**Column-mounted pneumatic lift-assist manipulator with a drum gripper**

**Who needs it and why**
- Machine shops that load heavy iron drums onto machines and stacks. One operator should grip, lift, swing and set down a drum by hand guidance. The drum stays level and doesn't swing.

**Market**
- 150 a year, middle-priced. Grippers are made to order.

**Load and work**
- Rated load 550 kg with the base fixed to the floor.
- At least 130 kg free-standing, with a factor of 1.3 against tipping.
- First drum: 520 mm across the rim, 230 mm high, 72 kg. The rim's underside is 102 mm below the top and forms a 21 mm ledge.
- Other customers' rims: 450 to 620 mm.

**Working space**
- Drum centre anywhere from 1,150 to 1,900 mm from the column's axis, at every height.
- Drum's underside from the floor to 1,000 mm.
- Lifting speed at least 0.25 m/s.
- Hand force to raise or lower: 150 N at most.

**Site**
- Indoor, dusty.
- Clear height 4,200 mm.
- Base within 1,400 x 1,400 mm.
- Whole machine 3,000 kg at most. It is moved by a truck with forks 150 x 60 mm at 600 mm centres.
- Dry air at 0.7 to 0.8 MPa through a G1/2 connection. No electrical supply.

**Safety**
- If the air fails or a stop is pressed, the load stays up and the gripper stays shut.
- The gripper can't release a hanging drum.
- A stop button is always 600 to 1,700 mm above the floor (ISO 13850).

## Design

### A level drum and a light hand

The drum must stay level and must not swing, so a rope balancer on a jib is out. That leaves a rigid arm. The first candidate is a carriage running up the column. At the brief's limits, 550 kg at 1.9 m is 10.3 kN m. Guide rollers 0.6 m apart then carry 17 kN each, and with a rolling drag of 0.01 the two cost 340 N in the hand. The limit is 150 N. A parallelogram on roller bearings keeps the tool just as level and has far less drag, so I take that.

Its two links are 1,200 mm long and 290 mm apart. They swing 37.2° each way for 1,450 mm of lift. A 350 mm carrier, a vertical elbow and a 1,000 mm forearm follow. The swivel's axis reaches 2,550 mm with the links level and 2,306 mm at either end of the lift. The drum hangs 180 mm to one side of the swivel, so its centre reaches 2,126 mm in the worst case. The elbow folds 150° each way, which is how one arm also covers the near ground.

### One cylinder against 550 kg

A single cylinder pulls down on a 320 mm tail of the upper link. With a 280 mm bore and a 40 mm rod its area is 60,300 mm², so it gives 42.2 kN at 0.7 MPa. The leverage from piston to load is 3.75 with the links level, 3.72 at the bottom and 3.79 at the top. Setting the tail pin 4 mm below the link's axis keeps it that even, and one pressure therefore balances the arm to about 1% over the whole lift.

Each MPa carries 60,300 / 3.75 = 16,080 N at the tool. I estimate that the empty arm floats at 0.194 MPa. Then 550 kg needs 0.194 + 5,395 / 16,080, about 0.53 MPa. A 250 mm bore would need 0.67 MPa, and the last 4% of a 0.7 MPa supply could hardly drive full flow through filter, union and regulator.

At 80 mm/s of piston speed the load rises at 0.3 m/s. The lift hose has a 16 mm bore. I estimate its pressure loss at 5 kPa, or 80 N in the hand.

The links are S355 box sections with 8 mm walls, and the upper one is 100 x 120. Where the tail's side plates end, 330 mm from the root, it carries 8.5 kN x 0.87 m = 7.4 kN m, or 72 MPa in bending. Two tie plates join the links 430 mm from the root. The lift's end stop acts on the lower link and the cylinder on the upper, so the ties give that force a short way across.

### Carrying the overhang into the column

The load alone makes 550 x 9.81 x 2.73 m = 14.7 kN m at the slew axis. With the arm's own weight I estimate 21 kN m. Two opposed taper roller bearings, 32020 above and 32017 below, take it over a spread of about 228 mm, roughly 92 kN each. The spindle is forged 42CrMo4. On its 100 mm seat the moment makes 214 MPa, so the fillets are ground. The column is a 177.8 mm tube with a 25 mm wall. Where it is bored to 150 mm for the hub, and again at the hatch below, the nominal stress is about 80 MPa.

The elbow repeats this in a smaller size: about 8 kN m, and 193 MPa on a 75 mm seat. The slew and swivel turn without end.

Nothing drives these axes but the hand, and out of level they would drift. Spring-applied, air-released calipers hold them when parked:
- Slew: 1,200 N and 3,400 N at about 136 mm give 620 N m, enough for 1.7° of tilt at the rated load.
- Elbow: three of 1,200 N at about 112 mm give 400 N m, enough for 2.9°. One alone would hold 134 N m, or just under 1°, and would rely on a well-levelled base.
- Swivel: 90 N m.

### Standing free, or bolted down

The base is a welded S235 box of 1,220 x 1,200 mm round a 100 mm steel slab, with fork pockets on top. I estimate that it tips at about 340 kg with the gripper turned outward at full reach. A sealed limiter at 0.285 MPa therefore holds the load to (0.285 - 0.194) x 16,080 = 1,460 N, or about 150 kg. A sealed relief valve at 0.32 MPa backs it up. For 550 kg, M16 anchors go down through the hollow levelling feet, and limiter and relief valve are changed for higher settings.

### Holding a rim

Friction alone would need 5,395 / (3 x 0.2) = 9 kN at each of three jaws. A standard 125 x 100 cylinder pulls 8 kN in all, which the cranks turn into about 1.4 kN a jaw. So the jaws only centre the drum, and a steel toe under the rim carries it. The toe reaches in 22 mm and stops 2 mm short of the drum's wall.

Three legs at 120° centre a round rim, where two would let it slip sideways. A simple hinged leg would tilt its toe by 14° between rims of 450 and 620 mm. Each leg is therefore a parallelogram too. The jaws close on 400 to 700 mm and open to 760, so the toes pass the largest rim.

### Air that does the thinking

With no electricity, valves make the logic. The loaded pressure passes only while grip pressure and a plunger at the rim both say that a drum is there. The jaws open only when the cylinder's pressure has fallen under 0.206 MPa, so less than 20 kg still hangs. A blocking valve and an excess-flow valve sit on the lift cylinder's port and a check valve on the grip cylinder's, so a burst lift hose or closing line doesn't drop the load. The 8 mm tube from the lift cylinder to the sensing and lowering valves has no such guard; if it breaks, the load sinks. The break also reads as a drum set down, so the release buttons could then open the jaws in the air. Both valves must sit on the cylinder itself, with no tube between. For that they need bodies that seal on its top cap and stay clear of the tail at the top of the lift, and new tube runs to the cabinet.

Air rises through a rotary union and the hollow slew spindle. Five tubes run in one loom under the upper link and past the elbow, which turns only 300° and needs no union. Four air ways between O-rings cross the swivel.

### Making and assembling 150 a year

At this volume, and with grippers that change by order, I weld laser-cut plate and sawn sections instead of paying for casting patterns. The links' bearing seats and the pin holes of welded parts are finished after welding, because the heat moves them. Spindles, pins and bosses are turned. Bearings, seals, calipers, valves and the grip cylinder are bought.

The base is welded round its slab and the column bolted on. The preset slew hub follows, then head, links, carrier, lift cylinder, cabinet, forearm, swivel and gripper. The jaws are pinned on last, to suit the drum. A hatch in the column gives access to the rotary union, and the two valve boxes have a door and a lid.

### Check against the brief

- **550 kg, fixed down:** the lifting force is met by calculation, with anchors and changed valves. At 0.7 MPa of supply about 23% of the pressure is left over at the top of the lift. At 1.5 times the tipping moment, the two anchors on the side that would lift take about 6 kN each. Fatigue isn't shown: behind the bearings the spindles' fillets have a radius of only 2 and 1.5 mm, which can more than double the stress. They and the links' welds have to be worked out before release.
- **130 kg free-standing, factor 1.3:** limited to 150 kg at an estimated 1.5; to be tested.
- **Drum centre 1,150 to 1,900 mm:** met, 1,027 to 2,126 mm at the worst heights.
- **Underside to 1,000 mm:** met, 1,180 mm.
- **Rims 450 to 620 mm:** met. The jaws close on 400 to 700 mm, and when they are wide open the soles that set the toes' height reach in to 410 mm, 20 mm inside the smallest rim. Soles 35 mm shorter would miss every rim under 480 mm.
- **0.25 m/s:** not shown yet; the 0.3 m/s assumes 80 mm/s at the piston. At 550 kg and 0.7 MPa, 0.16 MPa is left to drive 1,800 litres a minute through filter, union and regulator. In the union's 12 mm bore that air runs at 33 m/s, where one velocity head is 5 kPa, so about 30 of them are to hand. The losses have to be added up from the data sheets against that, and the speed tested.
- **150 N in the hand:** missed. At 550 kg the uneven leverage and the hose alone can take about 170 N, and the unknown friction of the seal and the rod ends comes on top. A thumb lever on the handle must shift the loaded pressure up or down, and limiter and supply sensor must leave it room at 550 kg; 0.01 MPa is worth about 160 N. How far it must shift depends on that friction, which has to be measured, and a trial must show how quickly the pressure follows the thumb.
- **Clear height:** met, 3,750 mm with the arm up.
- **Base, mass, forks:** met, at 1,220 x 1,200 mm, 2,580 kg and pockets 188 x 88 mm inside.
- **Air supply:** met, G1/2 and no electrical parts.
- **Dust:** shaft seals, sealed pivot bearings, a rod wiper and a 5 micron filter keep it from the rolling bearings, rod seal and valves. The jaws' plain bushes and the brake discs stand open, and the lift cylinder's lower side draws in room air through its silencer, so wear and grip in dust must be tested.
- **Load held, gripper shut, no release in the air:** missed. It is provided for when the supply fails or a stop is pressed, but not if the sensing tube at the lift cylinder breaks; to be tested.
- **Stop height:** met, narrowly, by one stop above the handle and one low on it. They stand 1,094 mm apart in height, and the permitted band is 1,100 mm, so the welded handle may grow by no more than 6 mm between them.
- **Price:** not costed. Bought parts and welding hours at 150 a year have to be priced to show whether it is a middle-priced machine.

I accept some weak spots. The long gripper touches a flat floor 160 mm before the lift ends. It must be raised before it folds in over the base. One more I can't accept. If the drum's signal is lost, a hanging load sinks slowly through a throttle. That valve must open only while both release buttons are held, which takes a fifth air way through the swivel. Five ways on the present 12 mm radius would stand 14 mm apart, and each is closed by a plug 13 mm across. So a thicker spindle has to be worked out, with its bearings and seals.

### A drum that could still sink or fall

Three changes are still to be worked out, and the model that follows has none of them: the sensing and lowering valves on the lift cylinder, the fifth air way and the thumb lever. All of them hold up its release, and so does the fatigue check.

design.py (build123d, millimetres) builds the pieces and their assembly, and ends with product, the parts list, where each made piece names the folder of its shop programs. Its other words: bodies: what moves as one, the first standing still; joins: how the copies of a body hold; joints: a tree, each at 0 in the pose drawn; stops: copies that meet at the end of a range; loops: pins that close a linkage; cables: drawn only; order: each copy with the way it comes from, and how far; show: about six seconds of the product at work; yearly: how many are made in a year; spec: the ratings, loads, sizes and flows of such a product; drives: what moves each axis; tools: tool points with their payload. Part 1 of 5:

FILE: design.py
"""Column-mounted pneumatic manipulator on a forklift base, with a three-jaw drum gripper."""
from collections import namedtuple
from functools import cache
from math import acos, asin, atan2, cos, degrees, hypot, radians, sin, tan

from build123d import *


# ---------------------------------------------------------------- axes and pose
PIVOT_Z, LINK_GAP, LINK, TAIL, TIE_AT, NOSE = 2940, 290, 1200, 320, 430, 350
FOREARM = 1000
LIFT, ELBOW_SWING = 1450, 150
LIFT_SWING = degrees(asin(LIFT / 2 / LINK))
SLEW, DROP, ELBOW, TOOL_HEADING = 209, 18, 69, 87

# ---------------------------------------------------------------- standard sizes
G18, G14, G12, G34 = 9.73, 13.16, 20.95, 26.44  # ISO 228 pipe threads
PITCH = {5: 0.8, 6: 1, 8: 1.25, 10: 1.5, 12: 1.75, 16: 2, 19: 1, 20: 2.5, 22: 1, 27: 2, 30: 2, 45: 1.5, 70: 2, 85: 2, G18: 0.907, G14: 1.337, G12: 1.814, G34: 1.814}
CORE = {5: 4.2, 6: 5, 8: 6.8, 10: 8.5, 12: 10.2, 16: 14, 20: 17.5, 27: 25, 30: 28, G18: 8.8, G14: 11.8, G12: 19, G34: 24.5}
CLEAR = {5: 5.5, 6: 6.6, 8: 9, 10: 11, 12: 13.5, 16: 17.5, 20: 22}
FLATS = {5: 8, 12: 18, 16: 24, 20: 30, 30: 46}
HEX_HEAD = {12: 7.5, 16: 10, 20: 12.5}
NUT = {5: 4.7, 12: 10.8, 16: 14.8, 20: 18, 30: 15}
CAP_HEAD = {8: (13, 6), 10: (16, 8), 12: (18, 10), 16: (24, 14)}  # across, socket
BUTTON_HEAD = {5: (9.5, 2.75, 3), 6: (10.5, 3.3, 4), 8: (14, 4.4, 5), 10: (17.5, 5.5, 6)}  # across, high, socket
SUNK_HEAD = 13.44  # ISO 10642 M6
PIN_PLAY, SPIGOT_PLAY, WELD_PLAY = 0.04, 0.2, 0.4
SEAT_PLAY, HOUSING_FIT, SMALL_EDGE = 0.02, 0.03, 0.5  # the tilting moment turns with each spindle, so the cones slide onto g6 seats and the cups are pressed into N7
Taper = namedtuple("Taper", "bore od wide cup corner", defaults=[1.5])  # corner: the chamfer in the back of the cone, which clears a fillet of this radius
Seal = namedtuple("Seal", "bore od wide")
Hollow = namedtuple("Hollow", "w h wall r")
# A turned outline is its first z, then (diameter, up to z) for each step. A groove is (floor diameter, z, width).

# ---------------------------------------------------------------- base and column
BASE_W, BASE_D, BASE_TOP, BASE_CORNER, SKIRT_T, SKIRT_SETBACK = 1220, 1200, 160, 70, 8, 6
BASE_PLATE_T, BASE_LIFT = 25, 10
BALLAST_T, BALLAST_ROOM, BALLAST_CORNER, BALLAST_TAP = 100, 20, 120, 40
FEET = [(x, y) for x in (-555, 555) for y in (-545, 545)]
LEVELLING_FOOT, ANCHOR_BORE, ANCHOR_HOLE = (0, (80, 8), (30, 70)), 17.5, 24  # hollow, so that M16 floor anchors pass through deck and feet
POCKET, POCKET_Y = Hollow(200, 100, 6, 14), 300
COLUMN_D, COLUMN_TOP = 177.8, 1625
COLUMN_WALL, COLUMN_SOCKET, FLANGE_BEVEL = 25, 113, 10  # the tube runs through its flange, welded in a bevel from each side, and is then bored for the hub
FOOT_PLATE, FOOT_T = (480, 376, 20), 25
FOOT_BOLTS = [(i * x, j * y) for x, y in ((200, 70), (70, 155)) for i in (-1, 1) for j in (-1, 1)]
GUSSET, GUSSET_T = [(0, 0), (155, 0), (155, 25), (55, 245), (0, 245)], 12
FLANGE_D, FLANGE_T, FLANGE_BOLTS = 290, 25, (250, 12, 15)  # circle, count, first angle
AIR_BRACKET, AIR_BRACKET_T = [(0, 0), (130, 0), (130, -20), (225, -20), (225, -90), (70, -90), (70, -40), (0, -40)], 10
AIR_BRACKET_Z, AIR_SET_X, AIR_SET_Z, AIR_SET_SCREWS = 1587, 178, 1528, (0, 105)
AIR_PIPE_HOLE, AIR_PIPE_L = 30, 95
AIR_PIPE_BUSH = Seal(20.5, AIR_PIPE_HOLE + 0.4, 14)  # it keeps the rotary union from turning, and lets it float
HATCH_HOLE, HATCH_AT, HATCH_BELOW, HATCH_ARC, HATCH_FLATS, HATCH_H, HATCH_SCREWS = 70, 150, 24, 64, (4, 4), 130, (12, 118)  # the way to the rotary union

# ---------------------------------------------------------------- slew and elbow hubs, z = 0 on the hub's top face
Cartridge = namedtuple("Cartridge", "long upper lower upper_seal lower_seal nut waist")
SLEW_HUB = Cartridge(260, Taper(100, 150, 32, 24, 2), Taper(85, 130, 29, 22), Seal(115, 150, 12), Seal(100, 130, 12), Seal(85, 110, 16), 120)
ELBOW_HUB = Cartridge(233, Taper(75, 115, 25, 19), Taper(70, 110, 25, 19), Seal(85, 115, 12), Seal(80, 110, 12), Seal(70, 92, 12), 104)
BEARING_SUNK, SEAL_SUNK, SEAL_RING_L, THREAD_OUT = 16, 1, 18, 4
SPINDLE_ROOT_R = 12  # from the seal track into the flange
HUB_TOP, HUB_D, HUB_SPIGOT, HUB_COLLAR = 1775, 168, 150, (200, 16)
DISC_T, SLEW_DISC, SLEW_DISC_SCREWS = 6, (290, 152), (182, 6)
SLEW_FLANGE, SLEW_BOLTS, SPIGOT_D, SPIGOT_L = (245, 13, 41), (210, 8, 22.5), 60, 8  # flange: across, from, to
ELBOW_HUB_D, ELBOW_COLLAR, ELBOW_SCREWS, ELBOW_DISC = 130, (176, 13), (152, 6), (240, 117)
ELBOW_FLANGE, FOREARM_SCREW, FOREARM_BOLTS = (200, 13, 29), 16, [(x, y) for x in (-44, 0, 44) for y in (-70, 70)]
# A caliper's face lies "rise" above the disc's middle. Its body: from and to the disc's rim, wide, below the disc's middle.
Caliper = namedtuple("Caliper", "rise at screw thread pot body pad")
CALIPER = Caliper(26, 10, 34, 8, (44, 60), (-17, 32, 88, 13), 40)
MAIN_CALIPER = Caliper(SLEW_FLANGE[2] - DISC_T / 2, 25, 60, 10, (88, 65), (-20, 72, 146, 22), 80)  # behind the mast
PAD_T, PAD_GAP, PAD_PROUD, PAD_MARGIN, CALIPER_TAP, CALIPER_LOBE = 5, 0.6, 1, 2, 20, 78
UNION_HEX, UNION_BODY, UNION_PORT = (30, 14), (56, 80), 68

# ---------------------------------------------------------------- head, x along the arm
PLATFORM_Z, PLATFORM_T, PLATFORM_R, PLATFORM_TAIL, PLATFORM_NOSE = HUB_TOP + SLEW_FLANGE[2], 25, 130, 55, (135, 60)
MAST, MAST_Z = Hollow(140, 140, 12.5, 20), PLATFORM_Z + PLATFORM_T
MAST_WINDOW, MAST_WINDOW_Z = 60, 60  # the way to the fitting on the spindle
SADDLE, SADDLE_Z = (180, 380, 50), 2335
UPRIGHT_W, UPRIGHT_T, UPRIGHT_Y, UPRIGHT_OVER, UPRIGHT_CORNER = 160, 25, 140, 66, 60
UPRIGHT_Z = SADDLE_Z + SADDLE[2]
LEDGE, LEDGE_Z, LUG_T = [(-80, 0), (80, 0), (80, 40), (42, 118), (-42, 118), (-80, 40)], 2590, 12
COVER_W, COVER_D, COVER_T, COVER_H, COVER_LUG_W = 70, 110, 2, 382, 58
COVER_SCREWS = (110, COVER_H - 9)
CYLINDER_X, CYLINDER_Z, CLEVIS_R, CLEVIS_T, CLEVIS_Y = -255, MAST_Z + 50, 35, 15, 11.5
RAIL, RAIL_L, HOSE_HOLE = Hollow(40, 80, 8, 12), 330, 22
HOSE_SLEEVE = Seal(17, HOSE_HOLE + 0.4, 104)
LIMITER_AT, LIMITER_Y, LIMITER_ROD, LIMITER_THREADS = 245, -90.5, (-530, (20, 0)), (55, 85)  # the rod is smooth where it runs in its guide
GUIDE_X, GUIDE_Z, GUIDE_SIDE, GUIDE_L, GUIDE_EYE = 225, 2325, 50, 97, 32
GUIDE_BUSH = Seal(20.08, 23, 30)
GUIDE_BRACKET_T, GUIDE_PLAY = 20, 1
LIMITER_BOSS = (0, (50, 28))
LIMITER_BUFFER, WASHER = Seal(19.5, 40, 32), Seal(21, 37, 3)
LIMITER_LOCK_NUT = 10  # ISO 4035 M20: one locks each stop, and a third locks the rod in its rod end
SHOULDER_SCREW = (-22, (16, 0), (19.93, 25), (30, 39))  # ISO 7379, shoulder 20 f9

# ---------------------------------------------------------------- cabinet: x to the rear, y up, z out from its back
SHEET_T, SHEET_R = 2, 2
CABINET, CABINET_Z, DOOR_D, DOOR_GAP = (340, 440, 135), 2058, 16, 1.5
CABINET_SCREWS, CABINET_AIR = [(0, -125), (0, 45), (0, 145)], (0, -60)
RAIL_Z = CABINET_Z - 155
HINGE_OUT, HINGE_D, HINGE_L, HINGE_PIN, HINGE_LEAF, HINGE_Y = 7, 12, 30, 6, 11, (-150, 150)
HINGE_PLAY, HINGE_STUD = 0.5, 6  # a nut on each pin keeps the door from lifting
LOCK_X, LOCK_D, LOCK_HOLE, KEEPER, KEEPER_Z = -135, 19, 19.4, (16, 40, 3), 124
GROMMET_HOLE, GROMMET_BORE, GROMMET_OD, GROMMET_LIP = 30, 24, 37, 2.2
CABINET_GROMMETS, CABINET_GROMMET_Z = (-125, -40, 100, 140), 70
CABINET_PANEL, PANEL_T, PANEL_SCREWS = (300, 420), 6, [(x, y) for x in (-140, 140) for y in (-200, 200)]

# ---------------------------------------------------------------- air units, their top ports by ISO 11727 number, and where they stand on their panels
AirUnit = namedtuple("AirUnit", "wide long high ports")  # each port: its place along the unit, and its tube
Stand = namedtuple("Stand", "size x y turn")
UNIT_FOOT, PORT_COLLAR, UNIT_TAP = (16, 14, 5), (2, 6), 10  # foot: wide, out, high; collar: wall, high
TANK, REGULATOR, REGULATOR_AXIS = AirUnit(100, 300, 108, {}), AirUnit(80, 92, 80, {}), CABINET_GROMMET_Z - SHEET_T - PANEL_T
PILOT, REDUCER = (AirUnit(44, 68, 40, {1: (-27, tube), 2: (27, tube)}) for tube in (4, 8))
PRESET = AirUnit(24, 70, 30, {1: (-24, 4), 2: (24, 4)})
SPOOL = PRESET._replace(ports={1: (-14, 4), 2: (0, 4), 3: (14, 4), 12: (28, 4)})
SEQUENCE, SHUT_OFF = (PRESET._replace(ports={1: (-14, tube), 2: (7, tube), 12: (28, 4)}) for tube in (6, 8))
MEMORY = AirUnit(32, 100, 40, {1: (0, 8), 2: (18, 8), 4: (-18, 8), 12: (42, 4), 14: (-42, 4)})
CABINET_UNITS = RESERVE, MAIN_REGULATOR, EMPTY_BALANCE, SELECTOR, LOCK_SELECTOR, SET_DOWN_SENSOR, LOAD_LIMIT, SUPPLY_SENSOR, BRAKE_VALVE, LOWERING_VALVE = (
    Stand(TANK, -98, -30, 0), Stand(REGULATOR, 100, 110, 0), Stand(PILOT, 34, -145, 0), Stand(SPOOL, 74, -140, 0), Stand(SPOOL, 104, -140, 0), Stand(SPOOL, 134, -140, 0),
    Stand(PRESET, 38, -20, 0), Stand(SPOOL, 70, -20, 0), Stand(SEQUENCE, 102, -20, 0), Stand(SHUT_OFF, 134, -20, 0))
BOX_UNITS = JAW_VALVE, OPENING_REGULATOR, TOOL_SUPPLY, RELEASE_VALVE, UNLOAD_VALVE, GRIP_SENSOR = (
    Stand(MEMORY, -40, -142, 90), Stand(REDUCER, 25, -85, -90), Stand(SHUT_OFF, -40, -5, 90), Stand(SPOOL, -20, 75, 90), Stand(SPOOL, -20, 110, 90), Stand(SPOOL, -20, 145, -90))

# ---------------------------------------------------------------- lift cylinder, z = 0 on its lower pin
BORE, BARREL_D, BARREL_Z, CAP_D, CAP_T, ROD_D = 280, 290, (135, 639), 328, 35, 40
BARREL_LEAD = (5, 1.5)  # long and deep, for the seals
BOTTOM_CAP = (62, (90, BARREL_Z[0] - CAP_T), (CAP_D, BARREL_Z[0]), (BORE - SPIGOT_PLAY, 147))
ROD_TIP_ROOM = (60, 28)
TOP_CAP = (621, (BORE - SPIGOT_PLAY, BARREL_Z[1]), (CAP_D, BARREL_Z[1] + CAP_T), (80, 689))
ROD_WIPER = Seal(ROD_D - 0.4, 50, 7)
TOP_CAP_BORE = (TOP_CAP[0], (40.4, 642), (44, TOP_CAP[-1][1] - ROD_WIPER.wide), (ROD_WIPER.od, TOP_CAP[-1][1]))
CAP_GROOVE, ROD_SEAL_GROOVE, SEAL_PLAY = (273.4, 626, 4.8), (50, 628, 7.8), 0.4
TIE_RODS, TIE_ROD = (306, 6, 30), (BARREL_Z[0] - CAP_T - 15, (12, BARREL_Z[1] + CAP_T + 15))
LIFT_PORT, RELIEF_PORT, SENSE_PORT = (-65, 65), (-65, -65), (-105, 10)
# The piston has 16 of spare stroke at each end; in it a rising arm presses its buffer by two fifths, which takes 60 J.
PISTON, PISTON_BORE, PISTON_NUT = (-689, (279.4, -639), (70, -635)), (-689, (30.05, -635)), 25.6  # z = 0 on the rod's eye
PISTON_GROOVES = [(260, -661, 12.8), (277, -682, 15.2)]
PISTON_ROD = (-717, (30, PISTON[-1][1]), (ROD_D - PIN_PLAY, -132), (30, -78))
PISTON_ROD_GROOVE, ROD_EDGE = (26.7, -655, 2.6), 1.5
PISTON_ROD_FLATS = (34, -145, PISTON_ROD[2][1])  # across, from, to
RodEnd = namedtuple("RodEnd", "bore head wide long shank thread deep")
LOWER_EYE, UPPER_EYE, LIMITER_EYE = RodEnd(30, 73, 22, 110, 30, 30, 68), RodEnd(30, 73, 22, 110, 42, 30, 50), RodEnd(20, 50, 25, 77, 30, 20, 35)
LIMITER_ROD_Z = -47

# ---------------------------------------------------------------- parallelogram
UPPER_LINK, LOWER_LINK, LINK_OVER, COPE_AT = Hollow(100, 120, 8, 12), Hollow(100, 100, 8, 12), 58, 20
BOSS_D, BOSS_BORE, ROOT_BOSS, TIP_BOSS = 90, 62, 135, 62  # half lengths
PIVOT_BEARING, PIVOT_RACE, SPACER = Seal(40, 68, 38), 54, Seal(40.2, 50, 4.4)  # NNF 5008; the spacers are faced to suit each welded fork
DISTANCE_TUBE, DISTANCE_EDGE = (40.3, 57), 2  # lying in its boss it is 2.5 off the axis, and the pin still finds it
TIE_BOSS_D, TIE_Y, TIE_T, TIE_R, TIE_BUSH, TIE_PIN = 56, 120, 15, 48, (30, 34, 26, 42), 30
TIE_BOSS = TIE_Y - 2.2
TIE_FINGER = [(0, 30), (-265, 30), (-265, 14), (0, -40)]
TAIL_T, TAIL_R, TAIL_EYE, TAIL_LAP, TAIL_END = 15, 68, 42, (300, 30), (-TAIL, -4)  # this offset of the pin keeps the balance even over the lift
TAIL_WEB, TAIL_WEB_H = (-245, -8), 76  # it keeps the tail plates from twisting
END_WASHER, PIN_TAP = Seal(17, 52, 6), 27

# ---------------------------------------------------------------- carrier and forearm, z = 0 on the lower tip pin
CHEEK_Y, CHEEK_T, CARRIER_TOP, CARRIER_BOTTOM, CARRIER_BACK, CARRIER_FRONT = 67, 15, 150, -70, -58, 445
TOWER_X, TOWER_Z, TOWER_PEAK, CARRIER_WEB_T = 100, 285, (10, 338), 10
CARRIER_DECK_T, CARRIER_FLOOR_T, CARRIER_FLOOR_X, LOOM_HOLE = 20, 15, 75, (150, 50)
DRAIN_D, DRAINS = 8.5, [(x, y) for x in (-62, 62) for y in (-54, 54)]
STOP_BLOCK_L, STOP_BLOCK_T, STOP_BLOCK_Z, BUFFER_AT, BUFFER, BUFFER_STUD = 50, 50, 225, 225, (50, 30, 25), 10
TOWER_RELIEF = [(TOWER_X, 185), (80, 200), (80, 297)]  # the cheeks stand 14 behind the buffers' faces
ROOT_PLATE_Z, ROOT_PLATE_T, ROOT_PLATE_TAIL = CARRIER_TOP + ELBOW_COLLAR[1] + ELBOW_FLANGE[2], 15, (-112, 56)
ELBOW_BRAKES = (180, -90, 90)  # where the three calipers hang under the root plate, from the forearm's direction
FOREARM_BOX, FOREARM_X, FOREARM_CAP_T = UPPER_LINK, (-66, 670), 12
FOREARM_Z = ROOT_PLATE_Z + ROOT_PLATE_T + FOREARM_BOX.h / 2
DROP_TUBE, TOOL_FACE_Z = (88.9, 8, 180), -117  # across, wall, bend radius
TOOL_FLANGE_D, TOOL_FLANGE_T, TOOL_FLANGE_BORE, TOOL_BOLTS, TOOL_BRAKE_ANGLE = 160, 15, 72, (132, 6), 45
LOOM_D, LINK_CLIPS, FOREARM_CLIPS, CLIP_Y, CLIP_SCREW, CLIP_RISE = 22, (170, 560, 800, 1040), (420, 620), 28, 22, 14

# ---------------------------------------------------------------- swivel, z = 0 on the tool flange
SWIVEL_LOWER, SWIVEL_UPPER, SWIVEL_SEAL, SWIVEL_NUT = Taper(50, 80, 20, 15.5), Taper(45, 75, 20, 15.5), Seal(60, 80, 8), Seal(45, 65, 10)
TAB_WASHER, WASHER_TABS, WASHER_KEY_R, BENT_TAB = Seal(45.2, 56, 1.25), (69, 5.7, 13), 20, (29.6, 5)  # tabs: across, wide, count; the bent one: from the axis, high
SWIVEL_KEYWAY = (7, 4, 15)  # for a DIN 5406 MB 9 tab washer: wide, deep, long to the middle of its round end
SWIVEL_L, SWIVEL_D, SWIVEL_SEATS = 121, 100, (-90, -26)
HOUSING = (-SWIVEL_L, (SWIVEL_D, -TOOL_FLANGE_T), (TOOL_FLANGE_D, 0))
HOUSING_BORE = (-SWIVEL_L, (SWIVEL_LOWER.od - HOUSING_FIT, SWIVEL_SEATS[0]), (73, -87), (50, -29), (68, SWIVEL_SEATS[1]), (SWIVEL_UPPER.od - HOUSING_FIT, 0))
SWIVEL_RING = (130, -165, -130)
SWIVEL_SPINDLE = (-171, (44 - SPIGOT_PLAY, SWIVEL_RING[1]), (SWIVEL_RING[0], SWIVEL_RING[2]), (60, -110), (50 - SEAT_PLAY, -89), (49.8, -28), (45 - SEAT_PLAY, -12), (45, 8))
SWIVEL_O_RINGS, SWIVEL_WAYS, SWIVEL_WAY_R, SWIVEL_OUTLET_Z = (-82, -70, -58, -46, -34), (-76, -64, -52, -40), 12, -153
HOUSING_PORT, SWIVEL_INLET, SMALL_PORT_TAP = 25, 4.5, 10
VENT_D, VENT_Z, VENT_L = 2, -87, 15  # air that creeps past the lowest O-ring leaves here, and builds no pressure on the lip seal
HOUSING_FLAT, RING_FLAT, PORT_STAGGER = (46.5, -88, -28), 64, 9  # ISO 16030 ports seal on these flats: from the axis, from, to
SWIVEL_GROOVES = [(45.8, z - 1.65, 3.3) for z in SWIVEL_O_RINGS] + [(44, z - 2.5, 5) for z in SWIVEL_WAYS]
SWIVEL_DISC, SWIVEL_DISC_SCREWS, STEM_BOLTS = (166, 62), (112, 4, 45), (104, 8, 22.5)
SWIVEL_OUTLETS = list(zip((270, 0, 90, 180), SWIVEL_WAYS))  # supply, loaded pressure, run signal, set-down signal

# ---------------------------------------------------------------- gripper: x toward the operator, z = 0 on the lever pivots
GRIPPER_OFFSET, GRIPPER_DROP = 180, 1362
STEM, STEM_SLANT, STEM_KNEE, STEM_FLANGE = (60.3, 8, 110), 40, 1050, Seal(44, 130, 12)
BODY, BODY_Z, BODY_PLATE_T, BODY_CAP_T = Hollow(160, 160, 5, 10), (175, 675), 15, 12
BODY_FLANGE, BODY_WINDOW, BODY_BOLTS = (226, 176, 12), 146, [(x, y) for x in (-99, 99) for y in (-66, 0, 66)]
GRIP_TOP = BODY_Z[1] + BODY_PLATE_T
STEM_Z = (GRIP_TOP + BODY_CAP_T, GRIPPER_DROP + SWIVEL_RING[1] - STEM_FLANGE.wide)
TOOL_BOX, TOOL_BOX_OFF, BOX_SADDLE, BOX_SADDLE_AT, BOX_SCREW_Y = (270, 380, 148), 45, (120, 33), (-70, 60), 46
LID_SCREWS, LID_POST = [(x, y) for x in (-112, 112) for y in (-168, 168)], 12
BOX_GROMMETS, BOX_GROMMET_Z, BOX_INLET = (-135, -85, 110), 75, -60
BOX_PANEL = (250, 360)
GRIP_SIDE, GRIP_L, GRIP_CAP, GRIP_SCREWS, GRIP_ROD, GRIP_THREAD, GRIP_BORE = 140, 260, 56, 110, 32, 54, 125  # ISO 15552 cylinder 125 x 100
GRIP_PORTS, GRIP_PORT_HOLE, PORT_EXTENSION = (-38, -GRIP_L + 38), 32, 24  # the extensions' hexagons stand out of the body for a spanner
YOKE_GAP, YOKE_T, YOKE_BEND, YOKE_PLATE, YOKE_BUSH = 38, 8, 12, (176, 176, 14), (30, 34, 16, 42)
YOKE_ANGLE = 60
YOKE_ROOT = (YOKE_GAP + YOKE_T + YOKE_BEND) / tan(radians(YOKE_ANGLE))
YOKE_TOP = BODY_Z[0] - BODY_PLATE_T
YOKE_WING = [(YOKE_ROOT, -78), (160, -128), (250, -100), (297, -55), (297, 58), (100, YOKE_TOP), (YOKE_ROOT, YOKE_TOP)]
ROOF_T, ROOF_R, ROOF_START, ROOF_LIP = 4, 5, 3, 60
ROOF_BAR, ROOF_SCREW_IN, ROOF_SCREW_Y = (20, 10), 20, 26
LEGS = (0, 120, 240)
PIVOT_R, LEG, GUIDE_PIN = 250, 350, (-85, -65)
CRANK, CRANK_EYE = (-177, 39), 19
LEVER_T, LEVER_Y, LEVER_R, LEVER_WAIST, LEVER_HEEL, LEVER_WEB = 10, 22, 26, 56, 55, (50, 375, 8)
LEG_PIN, LEG_BUSH, LEG_BOSS_D, LEG_BOSS = 16, (16.03, 18, 17, 24), 30, YOKE_GAP - 1.4
LEG_JOURNAL, LEG_PIN_HEAD, LEG_PIN_FLOAT = 15.97, (22, 4), 0.3  # f7 for ISO 3547 bushes; it slides through the reamed holes
LEG_PIN_SEAT = (16.02, 6)  # under the head; tapped into the first plate, it keeps the pin from turning
GUIDE_LINK_W, GUIDE_LINK_T, GUIDE_LINK_EYE = 28, 12, 26
CLIP_GROOVE, CLIP_T, CLIP_LAND = 15.2, 1, 3.7  # DIN 471 16 x 1
CROSSHEAD_R, CROSSHEAD_T, CROSSHEAD_HUB, CROSSHEAD_OVER, SHORT_LINK, SHORT_LINK_T, SHORT_LINK_R = 70, 25, 24, 15, 60, 8, 17
DRUM_D, JAW_RANGE, TOE_ROOM, SHOE_FACE = 520, (400, 700), 8, -25
FOOT_SIDE = [(-110, -95), (72, -95), (72, 5), (35, 26), (-45, 26), (-110, -15)]
FOOT_BASE_T, FOOT_END, SOLE, SOLE_T, JAW_STOP_Z, JAW_STOP_L = 12, (12, 95), (-90, 110, 90), 10, -26, 50
SOLE_TONGUE = (-200, 36)  # tip and width; it lands on the rim with the jaws wide open, and so sets the toes 20 below it
SHOE, SHOE_TOE, SHOE_SCREWS, SHOE_TEETH = (28, 60, 140), (22, 18, 2), [(-11, -17), (-11, 17)], (30, 12, 7)  # toe: out, high, root radius; teeth: first, pitch, count
JAW_SWING = (JAW_RANGE[0], JAW_RANGE[1] + 2 * (SHOE_TOE[0] + TOE_ROOM))  # across the shoes' faces: open, the toes pass the largest drum
PART_VALVE, PART_VALVE_AT, PART_PLUNGER = (26, 44, 18, 15), (-10, -60), (8, 4.3)  # beside the rear shoe
HANDLE_X, HANDLE_W, HANDLE_Z, HANDLE = 660, 576, (-424, 560), (25, 4, 60)
HANDLE_BAR, HANDLE_BAR_Y, HANDLE_ARM, HANDLE_ARM_Z, HANDLE_POST = (10, 20), 218, Hollow(50, 50, 4, 8), 630, (20, 70)
SHELF, SHELF_Z, STOP_BUTTON_Y = (-125, 45, 70, 5), 730, -85
BUTTON, BUTTON_Z = (40, 46, 36, 14), (-255, -195)
LOW_STOP_Z, BRAKE_SWITCH_Z, TRIM_Z = -325, -135, -45  # on the far bar; one of the two stops is always 600 to 1,700 above the floor (ISO 13850)
DRUM = [(190, -229), (226, -229), (232, -223), (232, -150), (236, -146), (236, -102), (257, -102), (260, -99), (260, -4), (256, 0), (222, 0), (212, -205), (190, -212)]


def leg_lean(diameter):
    """How far the legs lean out when the shoes close on this diameter."""
    return degrees(asin((diameter / 2 - SHOE_FACE - PIVOT_R) / LEG))


def crank_pin(lean):
    pin = Vector(*CRANK).rotate(Axis.Z, lean)
    return PIVOT_R + pin.X, pin.Y


def crosshead_height(lean):
    r, z = crank_pin(lean)
    return z + (SHORT_LINK ** 2 - (r - CROSSHEAD_R) ** 2) ** 0.5


LEAN = leg_lean(DRUM_D)
CROSSHEAD_Z = crosshead_height(LEAN)
PUSH_ROD = (-62, (13, -50), (16, 0), (30 - PIN_PLAY, 186))  # z = 0 on the crosshead
PUSH_ROD_THREAD, CROSSHEAD_HOLE = 5 - CROSSHEAD_T, 17
PUSH_ROD_FLATS, PUSH_ROD_NECK = (10, PUSH_ROD[0], PUSH_ROD[1][1]), (17, 156, 14)
# The push rod's head hangs in a T-slot (DIN 650, 22) between two spring pins, and floats 2.5 each way on the cylinder's rod
COUPLING, COUPLING_NECK, COUPLING_SLOT, COUPLING_PIN, COUPLING_PIN_Y = (60, 84), (22, 12), (37, 16.5), 6, 20.5
COUPLING_Z, COUPLING_PIN_Z = sum(PUSH_ROD_NECK[1:]) - COUPLING_NECK[1], COUPLING_NECK[1] + COUPLING_SLOT[1] / 2


# ================================================================ sketches and features that many pieces share
UP, DOWN = (Align.CENTER, Align.CENTER, Align.MIN), (Align.CENTER, Align.CENTER, Align.MAX)


def circle_of(across, count, first=0):
    return [(across / 2 * cos(radians(first + 360 * k / count)), across / 2 * sin(radians(first + 360 * k / count))) for k in range(count)]


def flank(outline, edge, inside=False):
    """The (radius, z) corners of a turned outline, with a lead-in chamfer on each exposed edge."""
    z, steps, way, points = outline[0], outline[1:], -1 if inside else 1, []
    for k, (d, top) in enumerate(steps):
        low, high = (min(edge, max(way * (d - steps[n][0]) / 2, 0)) if 0 <= n < len(steps) else edge for n in (k - 1, k + 1))
        points += [(d / 2 - way * low, z), (d / 2, z + low)] if low else [(d / 2, z)]
        points += [(d / 2, top - high), (d / 2 - way * high, top)] if high else [(d / 2, top)]
        z = top
    return points


def half_section(points):
    with BuildSketch(Plane.XZ) as half:
        Polygon(*points, align=None)
    return half.sketch


def turned(outside, inside=None, edge=1):
    core = flank(inside, edge, True) if inside else [(0, outside[0]), (0, outside[-1][1])]
    return half_section(flank(outside, edge) + core[::-1])


def belt(*discs):
    """In the open sketch: the discs (x, y, radius), each joined to the next by its tangents."""
    for (x0, y0, r0), (x1, y1, r1) in zip(discs, discs[1:]):
        along, spread = atan2(y1 - y0, x1 - x0), acos((r0 - r1) / hypot(x1 - x0, y1 - y0))
        a, b = along - spread, along + spread
        Polygon((x0 + r0 * cos(a), y0 + r0 * sin(a)), (x1 + r1 * cos(a), y1 + r1 * sin(a)), (x1 + r1 * cos(b), y1 + r1 * sin(b)), (x0 + r0 * cos(b), y0 + r0 * sin(b)), align=None)
    for x, y, r in discs:
        with Locations((x, y)):
            Circle(r)


def outline(points):
    """In the open sketch: a polygon, whichever way its corners run."""
    area = sum(a[0] * b[1] - a[1] * b[0] for a, b in zip(points, [*points[1:], points[0]]))
    Polygon(*(points if area > 0 else points[::-1]), align=None)


def span(x0, x1, wide):
    with Locations(((x0 + x1) / 2, 0)):
        Rectangle(x1 - x0, wide)


def holes(d, *centres):
    with Locations(*(centres or [(0, 0)])):
        Circle(d / 2, mode=Mode.SUBTRACT)


@cache
def drilling(d, depth, core=None, core_depth=None):
    """The room of a blind hole below z = 0, ending in the drill's point."""
    core, core_depth = core or d, core_depth or depth
    step = [(d / 2, -depth), (core / 2, -depth)] if core < d else []
    with BuildPart() as room:
        revolve(half_section([(0, 0), (d / 2, 0), *step, (core / 2, -core_depth), (0, -core_depth - core / 2 / tan(radians(59)))]), Axis.Z)
    return room.part


def tapped(d, depth, *mouths, drilled=None):
    """In the open part: blind tapped holes, drilled two pitches deeper than their thread."""
    with Locations(*mouths):
        add(drilling(d, depth, CORE[d], drilled or depth + round(2 * PITCH[d] + 0.4)), mode=Mode.SUBTRACT)


def cut_grooves(grooves, surface):
    for floor, z, wide in grooves:
        revolve(half_section([(floor / 2, z), (surface / 2, z), (surface / 2, z + wide), (floor / 2, z + wide)]), Axis.Z, mode=Mode.SUBTRACT)


def cut_flats(across, z0, z1):
    """In the open part: two flats for a spanner."""
    with Locations((across, 0, z0), (-across, 0, z0)):
        Box(across, 2 * across, z1 - z0, align=UP, mode=Mode.SUBTRACT)


def facing(point, way):
    """A place at the point, with its z along the way."""
    return Plane(point, z_dir=way).location


def radial(angle, radius, z):
    return Rot(0, 0, angle) * Pos(radius, 0, z) * Rot(0, 90, 0)


def hollow_section(size, plane):
    with BuildSketch(plane) as section:
        RectangleRounded(size.w, size.h, size.r)
        RectangleRounded(size.w - 2 * size.wall, size.h - 2 * size.wall, size.r - size.wall, mode=Mode.SUBTRACT)
    return section.sketch


def folded_section(flats, angle, t, r):
    """The edge of a strip that starts along x on z = 0 and folds up by the angle between its flats."""
    with BuildSketch(Plane.XZ) as section:
        at = Location()
        for k, flat in enumerate(flats):
            with Locations(at):
                Rectangle(flat, t, align=Align.MIN)
            at *= Pos(flat, t + r)
            if k < len(flats) - 1:
                add(bend_sector(angle, t, r).moved(at))
            at *= Rot(0, 0, angle) * Pos(0, -t - r)
    return section.sketch


def bend_sector(angle, t, r):
    with BuildSketch() as sector:
        with BuildLine():
            inner, outer = CenterArc((0, 0), r, -90, angle), CenterArc((0, 0), r + t, -90, angle)
            Line(inner @ 0, outer @ 0)
            Line(inner @ 1, outer @ 1)
        make_face()
    return sector.sketch


def tray(long, wide, deep):
    """A sheet with four sides folded up."""
    edge = SHEET_T + SHEET_R
    with BuildPart() as pan:
        Box(long - 2 * edge, wide - 2 * edge, SHEET_T, align=UP)
        for angle, reach, width in ((0, long, wide), (90, wide, long), (180, long, wide), (270, wide, long)):
            side = folded_section((edge, deep - edge), 90, SHEET_T, SHEET_R)
            extrude(Rot(0, 0, angle) * Pos(reach / 2 - 2 * edge, 0) * side, width / 2 - edge, both=True)
    return pan.part


def bent_tube(corners, d, wall, radius):
    """A tube through corners (x, z)."""
    with BuildPart() as tube:
        with BuildLine(Plane.XZ) as path:
            FilletPolyline(*corners, radius=radius)
        (x0, z0), (x1, z1) = corners[:2]
        with BuildSketch(Plane((x0, 0, z0), x_dir=(0, 1, 0), z_dir=(x1 - x0, 0, z1 - z0))):
            Circle(d / 2)
            holes(d - 2 * wall)
        sweep(path=path.wire())
    return tube.part


def ring(bore, od, wide, screw=None, screws=()):
    with BuildPart() as part:
        with BuildSketch():
            Circle(od / 2)
            holes(bore)
            if screw:
                holes(screw, *screws)
        extrude(amount=wide)
    return part.part


def plate(points, t):
    with BuildPart() as part:
        with BuildSketch():
            outline(points)
        extrude(amount=t)
    return part.part


def flat(long, wide, high):
    with BuildPart() as part:
        Box(long, wide, high, align=UP)
    return part.part


def box_tube(size, long):
    with BuildPart() as part:
        extrude(hollow_section(size, Plane.XY), long)
    return part.part


def sleeve(outside, inside=None, edge=1):
    with BuildPart() as part:
        revolve(turned(outside, inside, edge), Axis.Z)
    return part.part


def plain(d, z0, z1):
    return z0, (d, z1)


# ================================================================ base and column
def base_plate(*hole_sets):
    with BuildPart() as part:
        with BuildSketch():
            RectangleRounded(BASE_W - 2 * SKIRT_T, BASE_D - 2 * SKIRT_T, BASE_CORNER)
            for d, centres in hole_sets:
                holes(d, *centres)
        extrude(amount=BASE_PLATE_T)
    return part.part


def make_base_floor():
    return base_plate((LEVELLING_FOOT[-1][0], FEET))


def make_base_deck():
    return base_plate((CLEAR[20], FOOT_BOLTS), (ANCHOR_HOLE, FEET))  # a key reaches the levelling feet from above


SKIRT_FLATS = (BASE_D / 2 - BASE_CORNER - SKIRT_T, BASE_W - 2 * (BASE_CORNER + SKIRT_T), BASE_D / 2 - BASE_CORNER - SKIRT_T)
SKIRT_H = BASE_TOP - BASE_LIFT - 2 * SKIRT_SETBACK


def make_base_skirt():
    with BuildPart() as part:
        extrude(folded_section(SKIRT_FLATS, 90, SKIRT_T, BASE_CORNER), SKIRT_H, dir=(0, 1, 0))
    return part.part


def make_ballast_slab():
    with BuildPart() as part:
        with BuildSketch() as plan:
            Rectangle(BASE_W - 2 * BALLAST_ROOM, BASE_D - 2 * BALLAST_ROOM)
            chamfer(plan.vertices(), BALLAST_CORNER)
        extrude(amount=BALLAST_T)
        tapped(20, BALLAST_TAP, *[(x, y, BALLAST_T) for x, y in FOOT_BOLTS])
    return part.part


def make_fork_pocket():
    return box_tube(POCKET, BASE_W - 2 * SKIRT_T)


def make_column_foot():
    with BuildPart() as part:
        with BuildSketch():
            RectangleRounded(*FOOT_PLATE)
            holes(CLEAR[20], *FOOT_BOLTS)
        extrude(amount=FOOT_T)
    return part.part


def spindle_end(hub):
    return -hub.long + BEARING_SUNK - SEAL_RING_L - hub.nut.wide - THREAD_OUT


COLUMN_Z = BASE_TOP + FOOT_T
COLUMN_L = COLUMN_TOP - COLUMN_Z
AIR_PIPE_Z, HATCH_Z = (HUB_TOP + spindle_end(SLEW_HUB) - below for below in (UNION_PORT, HATCH_BELOW))


def make_column_tube():
    with BuildPart() as part:
        add(ring(COLUMN_D - 2 * COLUMN_WALL, COLUMN_D, COLUMN_L))
        with Locations((0, 0, COLUMN_L)):
            add(drilling(HUB_SPIGOT, COLUMN_SOCKET), mode=Mode.SUBTRACT)
        chamfer(part.edges().group_by(Axis.Z)[-1].sort_by(SortBy.RADIUS)[0], 1)
        for d, angle, z in ((AIR_PIPE_HOLE, 90, AIR_PIPE_Z), (HATCH_HOLE, HATCH_AT, HATCH_Z), *[(6, HATCH_AT, HATCH_Z + y - HATCH_H / 2) for y in HATCH_SCREWS]):
            with Locations(radial(angle, 0, z - COLUMN_Z)):
                Cylinder(d / 2, COLUMN_D, align=UP, mode=Mode.SUBTRACT)
    return part.part


def hatch_axis(y):
    """In the hatch: a place on the column's axis, z out through the middle of the sheet."""
    half = radians(HATCH_ARC / 2)
    return Plane((HATCH_FLATS[0], y, SHEET_T + COLUMN_D / 2), x_dir=(0, 1, 0), z_dir=(sin(half), 0, -cos(half))).location


def make_column_hatch():
    with BuildPart() as part:
        extrude(folded_section(HATCH_FLATS, HATCH_ARC, SHEET_T, COLUMN_D / 2), HATCH_H, dir=(0, 1, 0))
        with Locations(*map(hatch_axis, HATCH_SCREWS)):
            Cylinder(CLEAR[6] / 2, COLUMN_D, align=UP, mode=Mode.SUBTRACT)
    return part.part


def make_column_gusset():
    return plate(GUSSET, GUSSET_T)


def flange_bore(tube):
    return plain(tube + WELD_PLAY, 0, FLANGE_T)


def welded_flange(tube, hole):
    with BuildPart() as part:
        revolve(half_section(flank(plain(FLANGE_D, 0, FLANGE_T), 0) + flank(flange_bore(tube), FLANGE_BEVEL, True)[::-1]), Axis.Z)
        with Locations(*circle_of(*FLANGE_BOLTS)):
            Hole(hole / 2)
    return part.part


def make_column_flange():
    return welded_flange(COLUMN_D, 16)


def make_air_set_bracket():
    with BuildPart() as part:
        with BuildSketch():
            outline(AIR_BRACKET)
            holes(CLEAR[6], *[(AIR_SET_X + x - COLUMN_D / 2, AIR_SET_Z - AIR_BRACKET_Z) for x in AIR_SET_SCREWS])
        extrude(amount=AIR_BRACKET_T)
    return part.part


# ================================================================ slew and elbow cartridges
def bearing_backs(hub):
    """The shoulders that the lower and the upper outer ring bear on."""
    return -hub.long + BEARING_SUNK + hub.lower.wide, -BEARING_SUNK - hub.upper.wide


def hub_bore(hub):
    low, high = bearing_backs(hub)
    relief = [(hub.waist, high - 6), (hub.upper.od - 10, high)] if hub.upper.od - hub.waist > 12 else [(hub.waist, high)]
    return -hub.long, (hub.lower.od - HOUSING_FIT, low), *relief, (hub.upper.od - HOUSING_FIT, 0)


def spindle_seats(hub):
    return hub.lower.bore - SEAT_PLAY, hub.upper.bore - SEAT_PLAY, hub.upper_seal.bore


def nut_thread(nut):
    return THREAD_OUT + nut.wide + 3


def spindle_outline(hub, flange):
    low, high = bearing_backs(hub)
    across, under, top = flange
    lower, upper, track = spindle_seats(hub)
    return (spindle_end(hub), (hub.nut.bore, spindle_end(hub) + nut_thread(hub.nut) + 4), (lower, low + 3), (max(lower + 4, upper - 4), high - 2), (upper, -BEARING_SUNK), (track, under),
            (across, top), (SPIGOT_D - SPIGOT_PLAY, top + SPIGOT_L))


def spindle_fillets(hub, flange):
    """Diameter, z and radius of the fillets behind the upper cone and under the flange."""
    _, upper, track = spindle_seats(hub)
    return [(upper, -BEARING_SUNK, hub.upper.corner), (track, flange[1], SPINDLE_ROOT_R)]


def seal_ring_outlines(hub):
    return plain(hub.lower_seal.bore, 0, SEAL_RING_L), plain(hub.lower.bore + 0.1, 0, SEAL_RING_L)


SLEW_HUB_OUTLINE = (-SLEW_HUB.long, (HUB_SPIGOT - SPIGOT_PLAY, COLUMN_TOP - HUB_TOP), (HUB_D, -HUB_COLLAR[1]), (HUB_COLLAR[0], 0))
ELBOW_HUB_OUTLINE = (-ELBOW_HUB.long, (ELBOW_HUB_D - 0.1, -ELBOW_COLLAR[1]), (ELBOW_COLLAR[0], 0))
SLEW_SPINDLE, ELBOW_SPINDLE = spindle_outline(SLEW_HUB, SLEW_FLANGE), spindle_outline(ELBOW_HUB, ELBOW_FLANGE)
SLEW_FILLETS, ELBOW_FILLETS = spindle_fillets(SLEW_HUB, SLEW_FLANGE), spindle_fillets(ELBOW_HUB, ELBOW_FLANGE)
PORT_TAP = 16


def make_slew_hub():
    with BuildPart() as part:
        revolve(turned(SLEW_HUB_OUTLINE, hub_bore(SLEW_HUB)), Axis.Z)
        with Locations(*circle_of(*SLEW_DISC_SCREWS)):
            Hole(8 / 2)
    return part.part


def make_hub_flange():
    return welded_flange(HUB_D, CLEAR[16])


def make_slew_spindle():
    with BuildPart() as part:
        revolve(turned(SLEW_SPINDLE), Axis.Z)
        for d, z, r in SLEW_FILLETS:
            fillet(part.edges().sort_by_distance((0, d / 2, z))[0], r)
        Hole(CORE[G12] / 2)  # the air rises through it
        tapped(G12, PORT_TAP, Pos(0, 0, SLEW_SPINDLE[-1][1]), facing((0, 0, SLEW_SPINDLE[0]), (0, 0, -1)))
        with Locations(*circle_of(*SLEW_BOLTS)):
            Hole(16 / 2)
    return part.part


def make_slew_seal_ring():
    return sleeve(*seal_ring_outlines(SLEW_HUB))


def make_slew_brake_disc():
    return ring(SLEW_DISC[1], SLEW_DISC[0], DISC_T, CLEAR[8], circle_of(*SLEW_DISC_SCREWS))


POST = Seal(9, 16, SLEW_FLANGE[2] - DISC_T / 2 - CALIPER.rise)
LONG_POST = POST._replace(wide=-SWIVEL_RING[2] - DISC_T / 2 - CALIPER.rise)


def make_short_caliper_post():
    return ring(*POST)


def make_long_caliper_post():
    return ring(*LONG_POST)


def make_elbow_hub():
    with BuildPart() as part:
        revolve(turned(ELBOW_HUB_OUTLINE, hub_bore(ELBOW_HUB)), Axis.Z)
        with Locations(*circle_of(*ELBOW_SCREWS)):
            Hole(CLEAR[10] / 2)
    return part.part


def make_elbow_spindle():
    with BuildPart() as part:
        revolve(turned(ELBOW_SPINDLE), Axis.Z)
        for d, z, r in ELBOW_FILLETS:
            fillet(part.edges().sort_by_distance((0, d / 2, z))[0], r)
        with Locations(*FOREARM_BOLTS):
            Hole(FOREARM_SCREW / 2)
    return part.part


def make_elbow_seal_ring():
    return sleeve(*seal_ring_outlines(ELBOW_HUB))


def make_elbow_brake_disc():
    return ring(ELBOW_DISC[1], ELBOW_DISC[0], DISC_T, CLEAR[10], circle_of(*ELBOW_SCREWS))


# ================================================================ head
def caliper_screws(rim, angle=0, size=CALIPER):
    """Where a caliper's two screws lie, at this angle on a disc of this radius."""
    return [tuple(Vector(rim + size.at, y).rotate(Axis.Z, angle))[:2] for y in (-size.screw, size.screw)]


def caliper_seat(rim, angle=0, size=CALIPER):
    holes(CLEAR[size.thread], *caliper_screws(rim, angle, size))
    holes(size.pot[0] + 2, Vector(rim + size.at, 0).rotate(Axis.Z, angle))


def make_platform():
    with BuildPart() as part:
        with BuildSketch():
            belt((CYLINDER_X, 0, PLATFORM_TAIL), (0, 0, PLATFORM_R), (PLATFORM_NOSE[0], 0, PLATFORM_NOSE[1]))
            belt((0, 0, CALIPER_LOBE), (0, -SLEW_DISC[0] / 2 - MAIN_CALIPER.at, CALIPER_LOBE))
            holes(SPIGOT_D)
            holes(CLEAR[16], *circle_of(*SLEW_BOLTS))
            caliper_seat(SLEW_DISC[0] / 2)
            caliper_seat(SLEW_DISC[0] / 2, -90, MAIN_CALIPER)
        extrude(amount=PLATFORM_T)
    return part.part


def make_mast():
    with BuildPart() as part:
        extrude(hollow_section(MAST, Plane.XY), SADDLE_Z - MAST_Z)
        with Locations(radial(90, 0, CABINET_Z + CABINET_AIR[1] - MAST_Z)):
            Cylinder(HOSE_HOLE / 2, MAST.h, align=UP, mode=Mode.SUBTRACT)
        with Locations(radial(-90, 0, MAST_WINDOW_Z)):
            Cylinder(MAST_WINDOW / 2, MAST.h, align=UP, mode=Mode.SUBTRACT)
    return part.part


def make_cylinder_lug():
    reach, down = -CYLINDER_X - MAST.w / 2, MAST_Z - CYLINDER_Z
    with BuildPart() as part:
        with BuildSketch() as side:
            outline([(-CLEVIS_R, down), (reach - 55, down), (reach - 45, down + 24), (reach, down + 24), (reach, CLEVIS_R), (-CLEVIS_R, CLEVIS_R)])  # it bridges the platform's bolts
            fillet(side.vertices().group_by(Axis.Y)[-1].sort_by(Axis.X)[0], CLEVIS_R)
            holes(TIE_PIN)
        extrude(amount=CLEVIS_T)
    return part.part


def make_saddle():
    return flat(SADDLE[0], SADDLE[2], SADDLE[1])


def make_upright():
    with BuildPart() as part:
        with BuildSketch() as side:
            with Locations((0, UPRIGHT_OVER)):
                Rectangle(UPRIGHT_W, PIVOT_Z + UPRIGHT_OVER - UPRIGHT_Z, align=(Align.CENTER, Align.MAX))
            fillet(side.vertices().group_by(Axis.Y)[-1], UPRIGHT_CORNER)
            holes(PIVOT_BEARING.bore, (0, 0), (0, -LINK_GAP))
        extrude(amount=UPRIGHT_T)
    return part.part


def make_cover_ledge():
    return plate(LEDGE, LUG_T)


def make_cover_lug():
    with BuildPart() as part:
        Box(COVER_LUG_W, COVER_D - COVER_T, LUG_T, align=(Align.CENTER, Align.MIN, Align.MIN))
        tapped(6, 14, facing((0, COVER_D - COVER_T, LUG_T / 2), (0, 1, 0)))
    return part.part


COVER_FLATS = (COVER_D - COVER_T - SHEET_R - 1, COVER_W - COVER_T - SHEET_R)


def make_pivot_cover():
    with BuildPart() as part:
        extrude(folded_section(COVER_FLATS, 90, COVER_T, SHEET_R), COVER_H, dir=(0, 1, 0))
        with Locations(*[facing((0, y, COVER_W / 2), (1, 0, 0)) for y in COVER_SCREWS]):
            Hole(CLEAR[6] / 2)
    return part.part


def make_cover_side():
    return flat(COVER_H, COVER_D - COVER_T - 1, COVER_T)  # welded in, as the channel is too deep for the brake


def make_cabinet_rail():
    with BuildPart() as part:
        extrude(hollow_section(RAIL, Plane.XY), RAIL_L)
        with Locations(radial(90, 0, CABINET_Z + CABINET_AIR[1] - RAIL_Z)):
            Hole(HOSE_HOLE / 2)
        with Locations(*[radial(90, 0, CABINET_Z + y - RAIL_Z) for _, y in CABINET_SCREWS]):
            Cylinder(8 / 2, RAIL.h, align=UP, mode=Mode.SUBTRACT)
    return part.part


def make_limiter_bracket():
    root = SADDLE[0] / 2 - GUIDE_X
    with BuildPart() as part:
        with BuildSketch() as side:
            outline([(root, SADDLE_Z - GUIDE_Z), (-GUIDE_EYE, -GUIDE_EYE), (GUIDE_EYE, -GUIDE_EYE), (GUIDE_EYE, GUIDE_EYE), (root, UPRIGHT_Z - GUIDE_Z)])
            fillet(side.vertices().group_by(Axis.X)[-1], 25)
            holes(LIMITER_EYE.bore)
        extrude(amount=GUIDE_BRACKET_T)
    return part.part


def make_limiter_guide():
    with BuildPart() as part:
        Box(GUIDE_SIDE, GUIDE_SIDE, GUIDE_L)
        tapped(16, 25, Pos(0, 0, GUIDE_L / 2), facing((0, 0, -GUIDE_L / 2), (0, 0, -1)))
        with Locations(radial(90, 0, 0)):
            Hole(GUIDE_BUSH.od / 2)
    return part.part


def make_limiter_rod():
    return sleeve(LIMITER_ROD)


def standing(unit):
    return Pos(unit.x, unit.y, PANEL_T) * Rot(0, 0, unit.turn)


def foot_holes(size):
    return [(0, side * (size.long + UNIT_FOOT[1]) / 2) for side in (-1, 1)]


CABINET_UNIT_SCREWS, BOX_UNIT_SCREWS = ([tuple((standing(u) * Pos(*hole)).position)[:2] for u in units for hole in foot_holes(u.size)] for units in (CABINET_UNITS, BOX_UNITS))
CABINET_HOLES = [(CLEAR[8], CABINET_SCREWS), (HOSE_HOLE, [CABINET_AIR])]


def panel(size, *hole_sets):
    """It stiffens the back of its box, and each air unit is screwed to it from the front."""
    with BuildPart() as part:
        with BuildSketch():
            RectangleRounded(*size, PANEL_T)
            for d, centres in hole_sets:
                holes(d, *centres)
        extrude(amount=PANEL_T)
    return part.part


def make_cabinet_panel():
    return panel(CABINET_PANEL, (5, CABINET_UNIT_SCREWS + PANEL_SCREWS), *CABINET_HOLES)


def make_cabinet():
    with BuildPart() as part:
        add(tray(*CABINET))
        for d, centres in [(CLEAR[5], PANEL_SCREWS), *CABINET_HOLES]:
            with Locations(*centres):
                Hole(d / 2)
        with Locations(*[facing((x, 0, CABINET_GROMMET_Z), (0, 1, 0)) for x in CABINET_GROMMETS]):
            Cylinder(GROMMET_HOLE / 2, CABINET[1], align=UP, mode=Mode.SUBTRACT)
    return part.part


def make_cabinet_door():
    with BuildPart() as part:
        add(tray(*CABINET[:2], DOOR_D))
        with Locations((LOCK_X, 0)):
            Hole(LOCK_HOLE / 2)
    return part.part


def make_lock_keeper():
    return flat(*KEEPER)


# ================================================================ lift cylinder
def make_lift_barrel():
    long, (lead, deep), r = BARREL_Z[1] - BARREL_Z[0], BARREL_LEAD, BORE / 2
    with BuildPart() as part:
        revolve(half_section([(r + deep, 0), (BARREL_D / 2, 0), (BARREL_D / 2, long), (r + deep, long), (r, long - lead), (r, lead)]), Axis.Z)
    return part.part

def cap_holes():
    with Locations(*circle_of(*TIE_RODS)):
        Hole(CLEAR[12] / 2)
    with Locations(LIFT_PORT):
        Hole(G34 / 2)


def make_bottom_cap():
    with BuildPart() as part:
        revolve(turned(BOTTOM_CAP), Axis.Z)
        Hole(LOWER_EYE.thread / 2)
        with Locations((0, 0, BOTTOM_CAP[-1][1])):
            add(drilling(*ROD_TIP_ROOM), mode=Mode.SUBTRACT)
        cap_holes()
    return part.part


def make_top_cap():
    with BuildPart() as part:
        revolve(turned(TOP_CAP, TOP_CAP_BORE), Axis.Z)
        cut_grooves([CAP_GROOVE], BORE)
        cut_grooves([ROD_SEAL_GROOVE], ROD_D)
        with Locations((0, 0, BARREL_Z[1])):
            cap_holes()
            with Locations(RELIEF_PORT):
                Hole(G12 / 2)
        tapped(G18, SMALL_PORT_TAP, (*SENSE_PORT, BARREL_Z[1] + CAP_T), drilled=2 * CAP_T)
    return part.part


def make_piston():
    with BuildPart() as part:
        revolve(turned(PISTON, PISTON_BORE), Axis.Z)
        cut_grooves(PISTON_GROOVES, BORE)
    return part.part


def make_piston_rod():
    with BuildPart() as part:
        revolve(turned(PISTON_ROD, edge=ROD_EDGE), Axis.Z)
        cut_grooves([PISTON_ROD_GROOVE], ROD_D)
        cut_flats(*PISTON_ROD_FLATS)
    return part.part


def make_tie_rod():
    return sleeve(TIE_ROD)


# ================================================================ parallelogram
def make_upper_link():
    with BuildPart() as part:
        extrude(hollow_section(UPPER_LINK, Plane.YZ.offset(-LINK_OVER)), LINK + 2 * LINK_OVER)
        for x, d in ((0, BOSS_D), (TIE_AT, TIE_BOSS_D), (LINK, BOSS_D)):
            with Locations(facing((x, 0, 0), (0, 1, 0))):
                Hole((d + WELD_PLAY) / 2)
        with Locations(*[(x, CLIP_Y - CLIP_SCREW) for x in LINK_CLIPS]):
            Cylinder(6 / 2, UPPER_LINK.h, align=DOWN, mode=Mode.SUBTRACT)
    return part.part


def make_lower_link():
    with BuildPart() as part:
        extrude(hollow_section(LOWER_LINK, Plane.YZ.offset(COPE_AT)), LINK - 2 * COPE_AT)
        for x, d in ((0, BOSS_D), (TIE_AT, TIE_BOSS_D), (LINK, BOSS_D)):
            with Locations(facing((x, 0, 0), (0, 1, 0))):
                Hole((d + WELD_PLAY) / 2)
    return part.part


def boss_outlines(half):
    seat = half - PIVOT_BEARING.wide + 1
    return plain(BOSS_D, -half, half), (-half, (PIVOT_BEARING.od - HOUSING_FIT, -seat), (BOSS_BORE, seat), (PIVOT_BEARING.od - HOUSING_FIT, half))


def make_root_boss():
    return sleeve(*boss_outlines(ROOT_BOSS))


def make_tip_boss():
    return sleeve(*boss_outlines(TIP_BOSS))
